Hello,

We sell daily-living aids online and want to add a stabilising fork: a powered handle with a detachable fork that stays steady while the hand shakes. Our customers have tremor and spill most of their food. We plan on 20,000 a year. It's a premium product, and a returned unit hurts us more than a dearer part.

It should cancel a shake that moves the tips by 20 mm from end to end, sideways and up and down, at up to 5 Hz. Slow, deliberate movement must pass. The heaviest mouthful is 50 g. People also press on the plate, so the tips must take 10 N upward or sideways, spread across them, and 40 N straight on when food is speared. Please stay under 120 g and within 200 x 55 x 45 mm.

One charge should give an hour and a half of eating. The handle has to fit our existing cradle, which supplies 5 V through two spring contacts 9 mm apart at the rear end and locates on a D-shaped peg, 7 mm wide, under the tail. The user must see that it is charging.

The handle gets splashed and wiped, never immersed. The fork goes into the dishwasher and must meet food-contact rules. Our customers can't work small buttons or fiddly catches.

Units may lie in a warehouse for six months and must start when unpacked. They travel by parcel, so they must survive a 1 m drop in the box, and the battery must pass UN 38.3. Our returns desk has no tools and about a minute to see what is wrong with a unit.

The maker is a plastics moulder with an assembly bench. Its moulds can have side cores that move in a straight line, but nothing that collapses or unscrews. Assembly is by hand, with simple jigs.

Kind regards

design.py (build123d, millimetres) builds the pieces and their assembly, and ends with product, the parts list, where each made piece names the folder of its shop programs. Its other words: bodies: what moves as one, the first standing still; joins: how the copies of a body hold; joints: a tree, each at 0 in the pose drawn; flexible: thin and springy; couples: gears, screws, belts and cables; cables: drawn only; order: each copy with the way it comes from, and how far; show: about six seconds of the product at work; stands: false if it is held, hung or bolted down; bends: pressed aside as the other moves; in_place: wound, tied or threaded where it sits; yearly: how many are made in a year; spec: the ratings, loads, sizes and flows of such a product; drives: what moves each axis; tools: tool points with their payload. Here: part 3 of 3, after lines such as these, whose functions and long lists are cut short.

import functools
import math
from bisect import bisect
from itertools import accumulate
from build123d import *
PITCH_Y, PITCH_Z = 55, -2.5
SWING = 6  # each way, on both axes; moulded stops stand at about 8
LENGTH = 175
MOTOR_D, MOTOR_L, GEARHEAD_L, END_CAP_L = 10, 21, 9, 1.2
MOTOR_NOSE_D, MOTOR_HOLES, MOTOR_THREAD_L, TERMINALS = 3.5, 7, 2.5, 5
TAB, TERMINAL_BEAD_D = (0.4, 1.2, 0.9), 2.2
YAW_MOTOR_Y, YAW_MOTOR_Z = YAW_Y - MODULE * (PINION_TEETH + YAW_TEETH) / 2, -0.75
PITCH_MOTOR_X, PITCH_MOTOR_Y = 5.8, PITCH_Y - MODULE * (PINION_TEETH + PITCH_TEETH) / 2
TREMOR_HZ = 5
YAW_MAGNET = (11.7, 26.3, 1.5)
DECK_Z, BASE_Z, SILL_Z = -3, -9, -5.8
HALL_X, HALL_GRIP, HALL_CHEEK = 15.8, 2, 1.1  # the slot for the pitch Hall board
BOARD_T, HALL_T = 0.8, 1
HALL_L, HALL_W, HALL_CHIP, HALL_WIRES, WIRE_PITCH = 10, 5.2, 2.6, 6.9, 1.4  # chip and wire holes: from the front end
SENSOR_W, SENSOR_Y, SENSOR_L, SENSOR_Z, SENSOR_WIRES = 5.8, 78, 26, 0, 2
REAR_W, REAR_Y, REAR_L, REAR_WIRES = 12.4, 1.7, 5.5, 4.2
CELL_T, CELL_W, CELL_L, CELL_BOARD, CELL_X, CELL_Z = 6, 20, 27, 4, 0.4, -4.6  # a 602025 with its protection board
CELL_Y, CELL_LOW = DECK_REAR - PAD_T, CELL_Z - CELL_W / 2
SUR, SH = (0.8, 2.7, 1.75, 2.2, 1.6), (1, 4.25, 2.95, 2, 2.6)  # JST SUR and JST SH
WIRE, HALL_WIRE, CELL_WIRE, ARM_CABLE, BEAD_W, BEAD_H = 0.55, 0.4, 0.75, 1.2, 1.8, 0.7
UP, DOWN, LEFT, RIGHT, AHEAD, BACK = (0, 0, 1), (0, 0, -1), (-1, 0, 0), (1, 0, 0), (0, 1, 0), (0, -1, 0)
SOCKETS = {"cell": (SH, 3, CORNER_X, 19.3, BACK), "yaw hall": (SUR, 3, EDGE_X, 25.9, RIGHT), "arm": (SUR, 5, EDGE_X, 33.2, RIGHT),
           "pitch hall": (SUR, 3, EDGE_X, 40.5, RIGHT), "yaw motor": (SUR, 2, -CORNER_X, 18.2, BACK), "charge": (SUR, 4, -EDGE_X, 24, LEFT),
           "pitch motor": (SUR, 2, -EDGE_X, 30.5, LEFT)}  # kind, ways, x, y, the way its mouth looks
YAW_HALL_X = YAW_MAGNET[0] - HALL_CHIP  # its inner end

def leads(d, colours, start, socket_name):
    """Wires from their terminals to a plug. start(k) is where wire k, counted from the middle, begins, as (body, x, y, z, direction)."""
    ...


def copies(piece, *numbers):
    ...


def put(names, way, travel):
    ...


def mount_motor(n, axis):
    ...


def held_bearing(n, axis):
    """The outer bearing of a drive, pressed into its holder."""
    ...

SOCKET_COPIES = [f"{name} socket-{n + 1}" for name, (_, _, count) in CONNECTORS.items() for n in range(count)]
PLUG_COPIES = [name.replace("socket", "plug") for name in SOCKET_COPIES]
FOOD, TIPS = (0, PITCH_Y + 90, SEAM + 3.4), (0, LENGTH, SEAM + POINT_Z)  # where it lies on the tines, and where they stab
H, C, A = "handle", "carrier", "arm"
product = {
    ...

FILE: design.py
    # Rails: VBAT, the cell, 3.7 V, 0.9 A at most (both motors at their limit), by the cell lead to socket BT1.
    #   VSW, VBAT behind the high-side transistor Q1, which only the reed switch in the key turns on: taking the fork off cuts the drives.
    #   VIN, 5 V and 0.16 A from the cradle, by the charge lead to J6 and charger U4, which gives the cell 0.15 A.
    #   +3V3, 22 mA awake, from regulator U3 on VSW (through Q2) or on VIN (through D1).
    #   HALL, +3V3 behind the load switch Q3: both Hall chips, 6 mA each, on the rail that the controller's ADC refers to, so that a sag cancels.
    #   They need 3 V. The controller stops the motors once the cell rests at 3.6 V; until then two stalled motors leave the rail 3.1 V.
    #   Left idle or on the cradle, the controller opens Q3 and puts U2 to sleep: 0.15 mA in all.
    # Yaw motor: bridge A of U2 (2.5 to 10.8 V, 1.5 A), shunt R1, J5. Pitch motor: bridge B of U2, shunt R12, J7. There are no brakes, fans or buttons.
    #   Each bridge chops at 0.43 A. The controller reads both shunts, and takes a motor that is held fast back to its rated 0.24 A within 50 ms.
    # Yaw Hall board: J2 to ADC6. Pitch Hall board: J4 to ADC7. Accelerometer (I2C) and reed switch: five-core arm cable to J3.
    # Lamp: J6, from a port pin. It blinks while the cell charges, stays lit when it is full, and flashes in use when it runs low.
    # The leads that cross the yaw joint are high-flex wire, 19 strands of 0.05. The arm cable flexes only in its loop, between the potting and the bridge's clip.
    "cables": [
        *leads(CELL_WIRE, ("red", "black", "white"), lambda k: (H, CELL_X + CELL_L / 2, CELL_Y - CELL_T / 2 + k, CELL_Z, (1, 0, 1)), "cell"),
        *leads(WIRE, ("black", "red"), lambda k: (H, k * TERMINALS, YAW_MOTOR_Y + 1.2 * k, YAW_MOTOR_Z - MOTOR_L - 0.55, (-1, k, 0)), "yaw motor"),
        *leads(WIRE, ("red", "black"), lambda k: (C, PITCH_MOTOR_X - MOTOR_L - TAB[2] + 0.2, PITCH_MOTOR_Y - TAB[1] / 2, PITCH_Z + k * TERMINALS, (-0.5, -1, -0.4)), "pitch motor"),
        *leads(HALL_WIRE, ("red", "black", "purple"), lambda k: (H, YAW_HALL_X + HALL_WIRES, YAW_MAGNET[1] + k * WIRE_PITCH, DECK_Z, DOWN), "yaw hall"),
        *leads(HALL_WIRE, ("red", "black", "purple"), lambda k: (C, HALL_X + HALL_T, PITCH_MOTOR_Y + HALL_CHIP - HALL_WIRES, PITCH_Z - k * WIRE_PITCH, RIGHT), "pitch hall"),
        *leads(WIRE, ("red", "purple", "black"), lambda k: (H, k * WIRE_PITCH, REAR_Y + REAR_WIRES, 0, UP), "charge"),
        *leads(ARM_CABLE, ("black",), lambda k: (A, 0, SENSOR_Y + SENSOR_WIRES, SENSOR_Z + BOARD_T + ARM_CABLE / 2, BACK), "arm"),  # its five cores fan out at both ends
    ],

    "order": [
        {"group": "yoke", "steps": [  # the arm cable's bare end goes through the bulkhead from behind, and is soldered to the board
            {"put": ["Arm-1"]}, put("Magnet-2", RIGHT, 10), put("Sensor board-1", UP, 15), {"put": ["Potting-1"], "in_place": "poured"}]},
        held_bearing(1, UP), held_bearing(2, RIGHT),
        {"group": "gimbal", "steps": [
            {"put": ["Carrier-1"]}, put("Bush-1", UP, 10), put("Bush-2", DOWN, 10), put("Bush-3", RIGHT, 20), put("Bush-4", LEFT, 20), put("Magnet-1", DOWN, 12),
            *mount_motor(2, RIGHT), put("@outer bearing 2", RIGHT, 15), put("@yoke", AHEAD, 30), put("Spring washer-2", UP, 10), put("Pivot pin-2", LEFT, 30), put("Hall board-2", UP, 15),
            {"put": ["Strain relief-1", *copies("Terminal bead", 1, 2)], "in_place": "poured"}]},
        {"group": "electronics", "steps": [{"put": ["Main board-1"]}, put(SOCKET_COPIES, UP, 10)]},
        {"group": "seal", "steps": [{"put": ["Membrane-1"]}, put("Seal ring-1", BACK, 10)]},
        {"group": "nose", "steps": [{"put": ["Collar-1"]}, put("Collar cover-1", BACK, 10), put("Key-1", AHEAD, 10)]},
        {"group": "padded cell", "steps": [{"put": ["Cell-1"]}, put("Cell pad-2", BACK, 10), put("Cell pad-3", DOWN, 10), put("Cell pad-4", AHEAD, 10)]},
        {"group": "mechanism", "steps": [
            {"put": ["Frame-1"]}, *mount_motor(1, UP), put("Pivot pin-1", UP, 20), put("Hall board-1", UP, 12), put("@gimbal", UP, 25), put("Spring washer-1", UP, 10),
            put("Bridge-1", UP, 15), put(copies("Bridge screw", 1, 2, 3, 4), UP, 15), put("@outer bearing 1", UP, 10), put("@electronics", UP, 15),
            put("@seal", AHEAD, 55), put("@nose", AHEAD, 45), put("Key screw-1", DOWN, 15),
            put("Cell pad-1", BACK, 10), put("@padded cell", BACK, 15)]},
        {"group": "charging port", "steps": [{"put": ["Rear board-1"]}, put(copies("Charging contact", 1, 2), UP, 10)]},
        {"group": "attachment", "steps": [{"put": ["Fork-1"]}, put("Magnet-3", UP, 10), put("Sleeve-1", BACK, 35)]},
        {"put": ["Lower shell-1"]}, put("@charging port", UP, 15), put("@mechanism", UP, 40),
        *[put([plug for plug, entry in zip(PLUG_COPIES, sorted(SOCKETS.values(), key=lambda e: (e[0] == SUR, e[1]))) if entry[4] == way], way, 8) for way in (LEFT, RIGHT, BACK)],
        {"put": [*copies("Plug bead", 1, 2), "Cable bead-1", "Clip bead-1"], "in_place": "poured"},
        put("Upper shell-1", UP, 25), put(copies("Shell screw", 1, 2, 3, 4), DOWN, 35), put("@attachment", AHEAD, 35),
    ],
    "show": [
        *[{"move": {joint: angle}, "seconds": 0.45} for joint in ("yaw", "pitch") for angle in (SWING, -SWING, 0)],
        *[{"move": {"yaw": size * x, "pitch": size * z}, "seconds": round(1 / (4 * hz), 2)}
          for size, hz in [(5, 1.5)] * 3 + [(4, TREMOR_HZ)] * 6 for x, z in ((1, 0), (0, 1), (-1, 0), (0, -1))],
        {"move": {"yaw": 0, "pitch": 0}, "seconds": 0.3},
    ],
    "stands": False,
    "spec": {"size": [LENGTH, 47, 41], "grams": 100, "volts": 3.7, "watts": 0.5, "run_hours": 1.5,
             "loads": [{"on": "Fork-1", "newtons": 0.5, "way": DOWN, "at": FOOD}, {"on": "Fork-1", "newtons": 40, "way": BACK, "at": TIPS},  # carrying and spearing food
                       *[{"on": "Fork-1", "newtons": 10, "way": way, "at": TIPS} for way in (UP, RIGHT)]]},  # pressing on the plate: the motors give way, and the stops take it
}
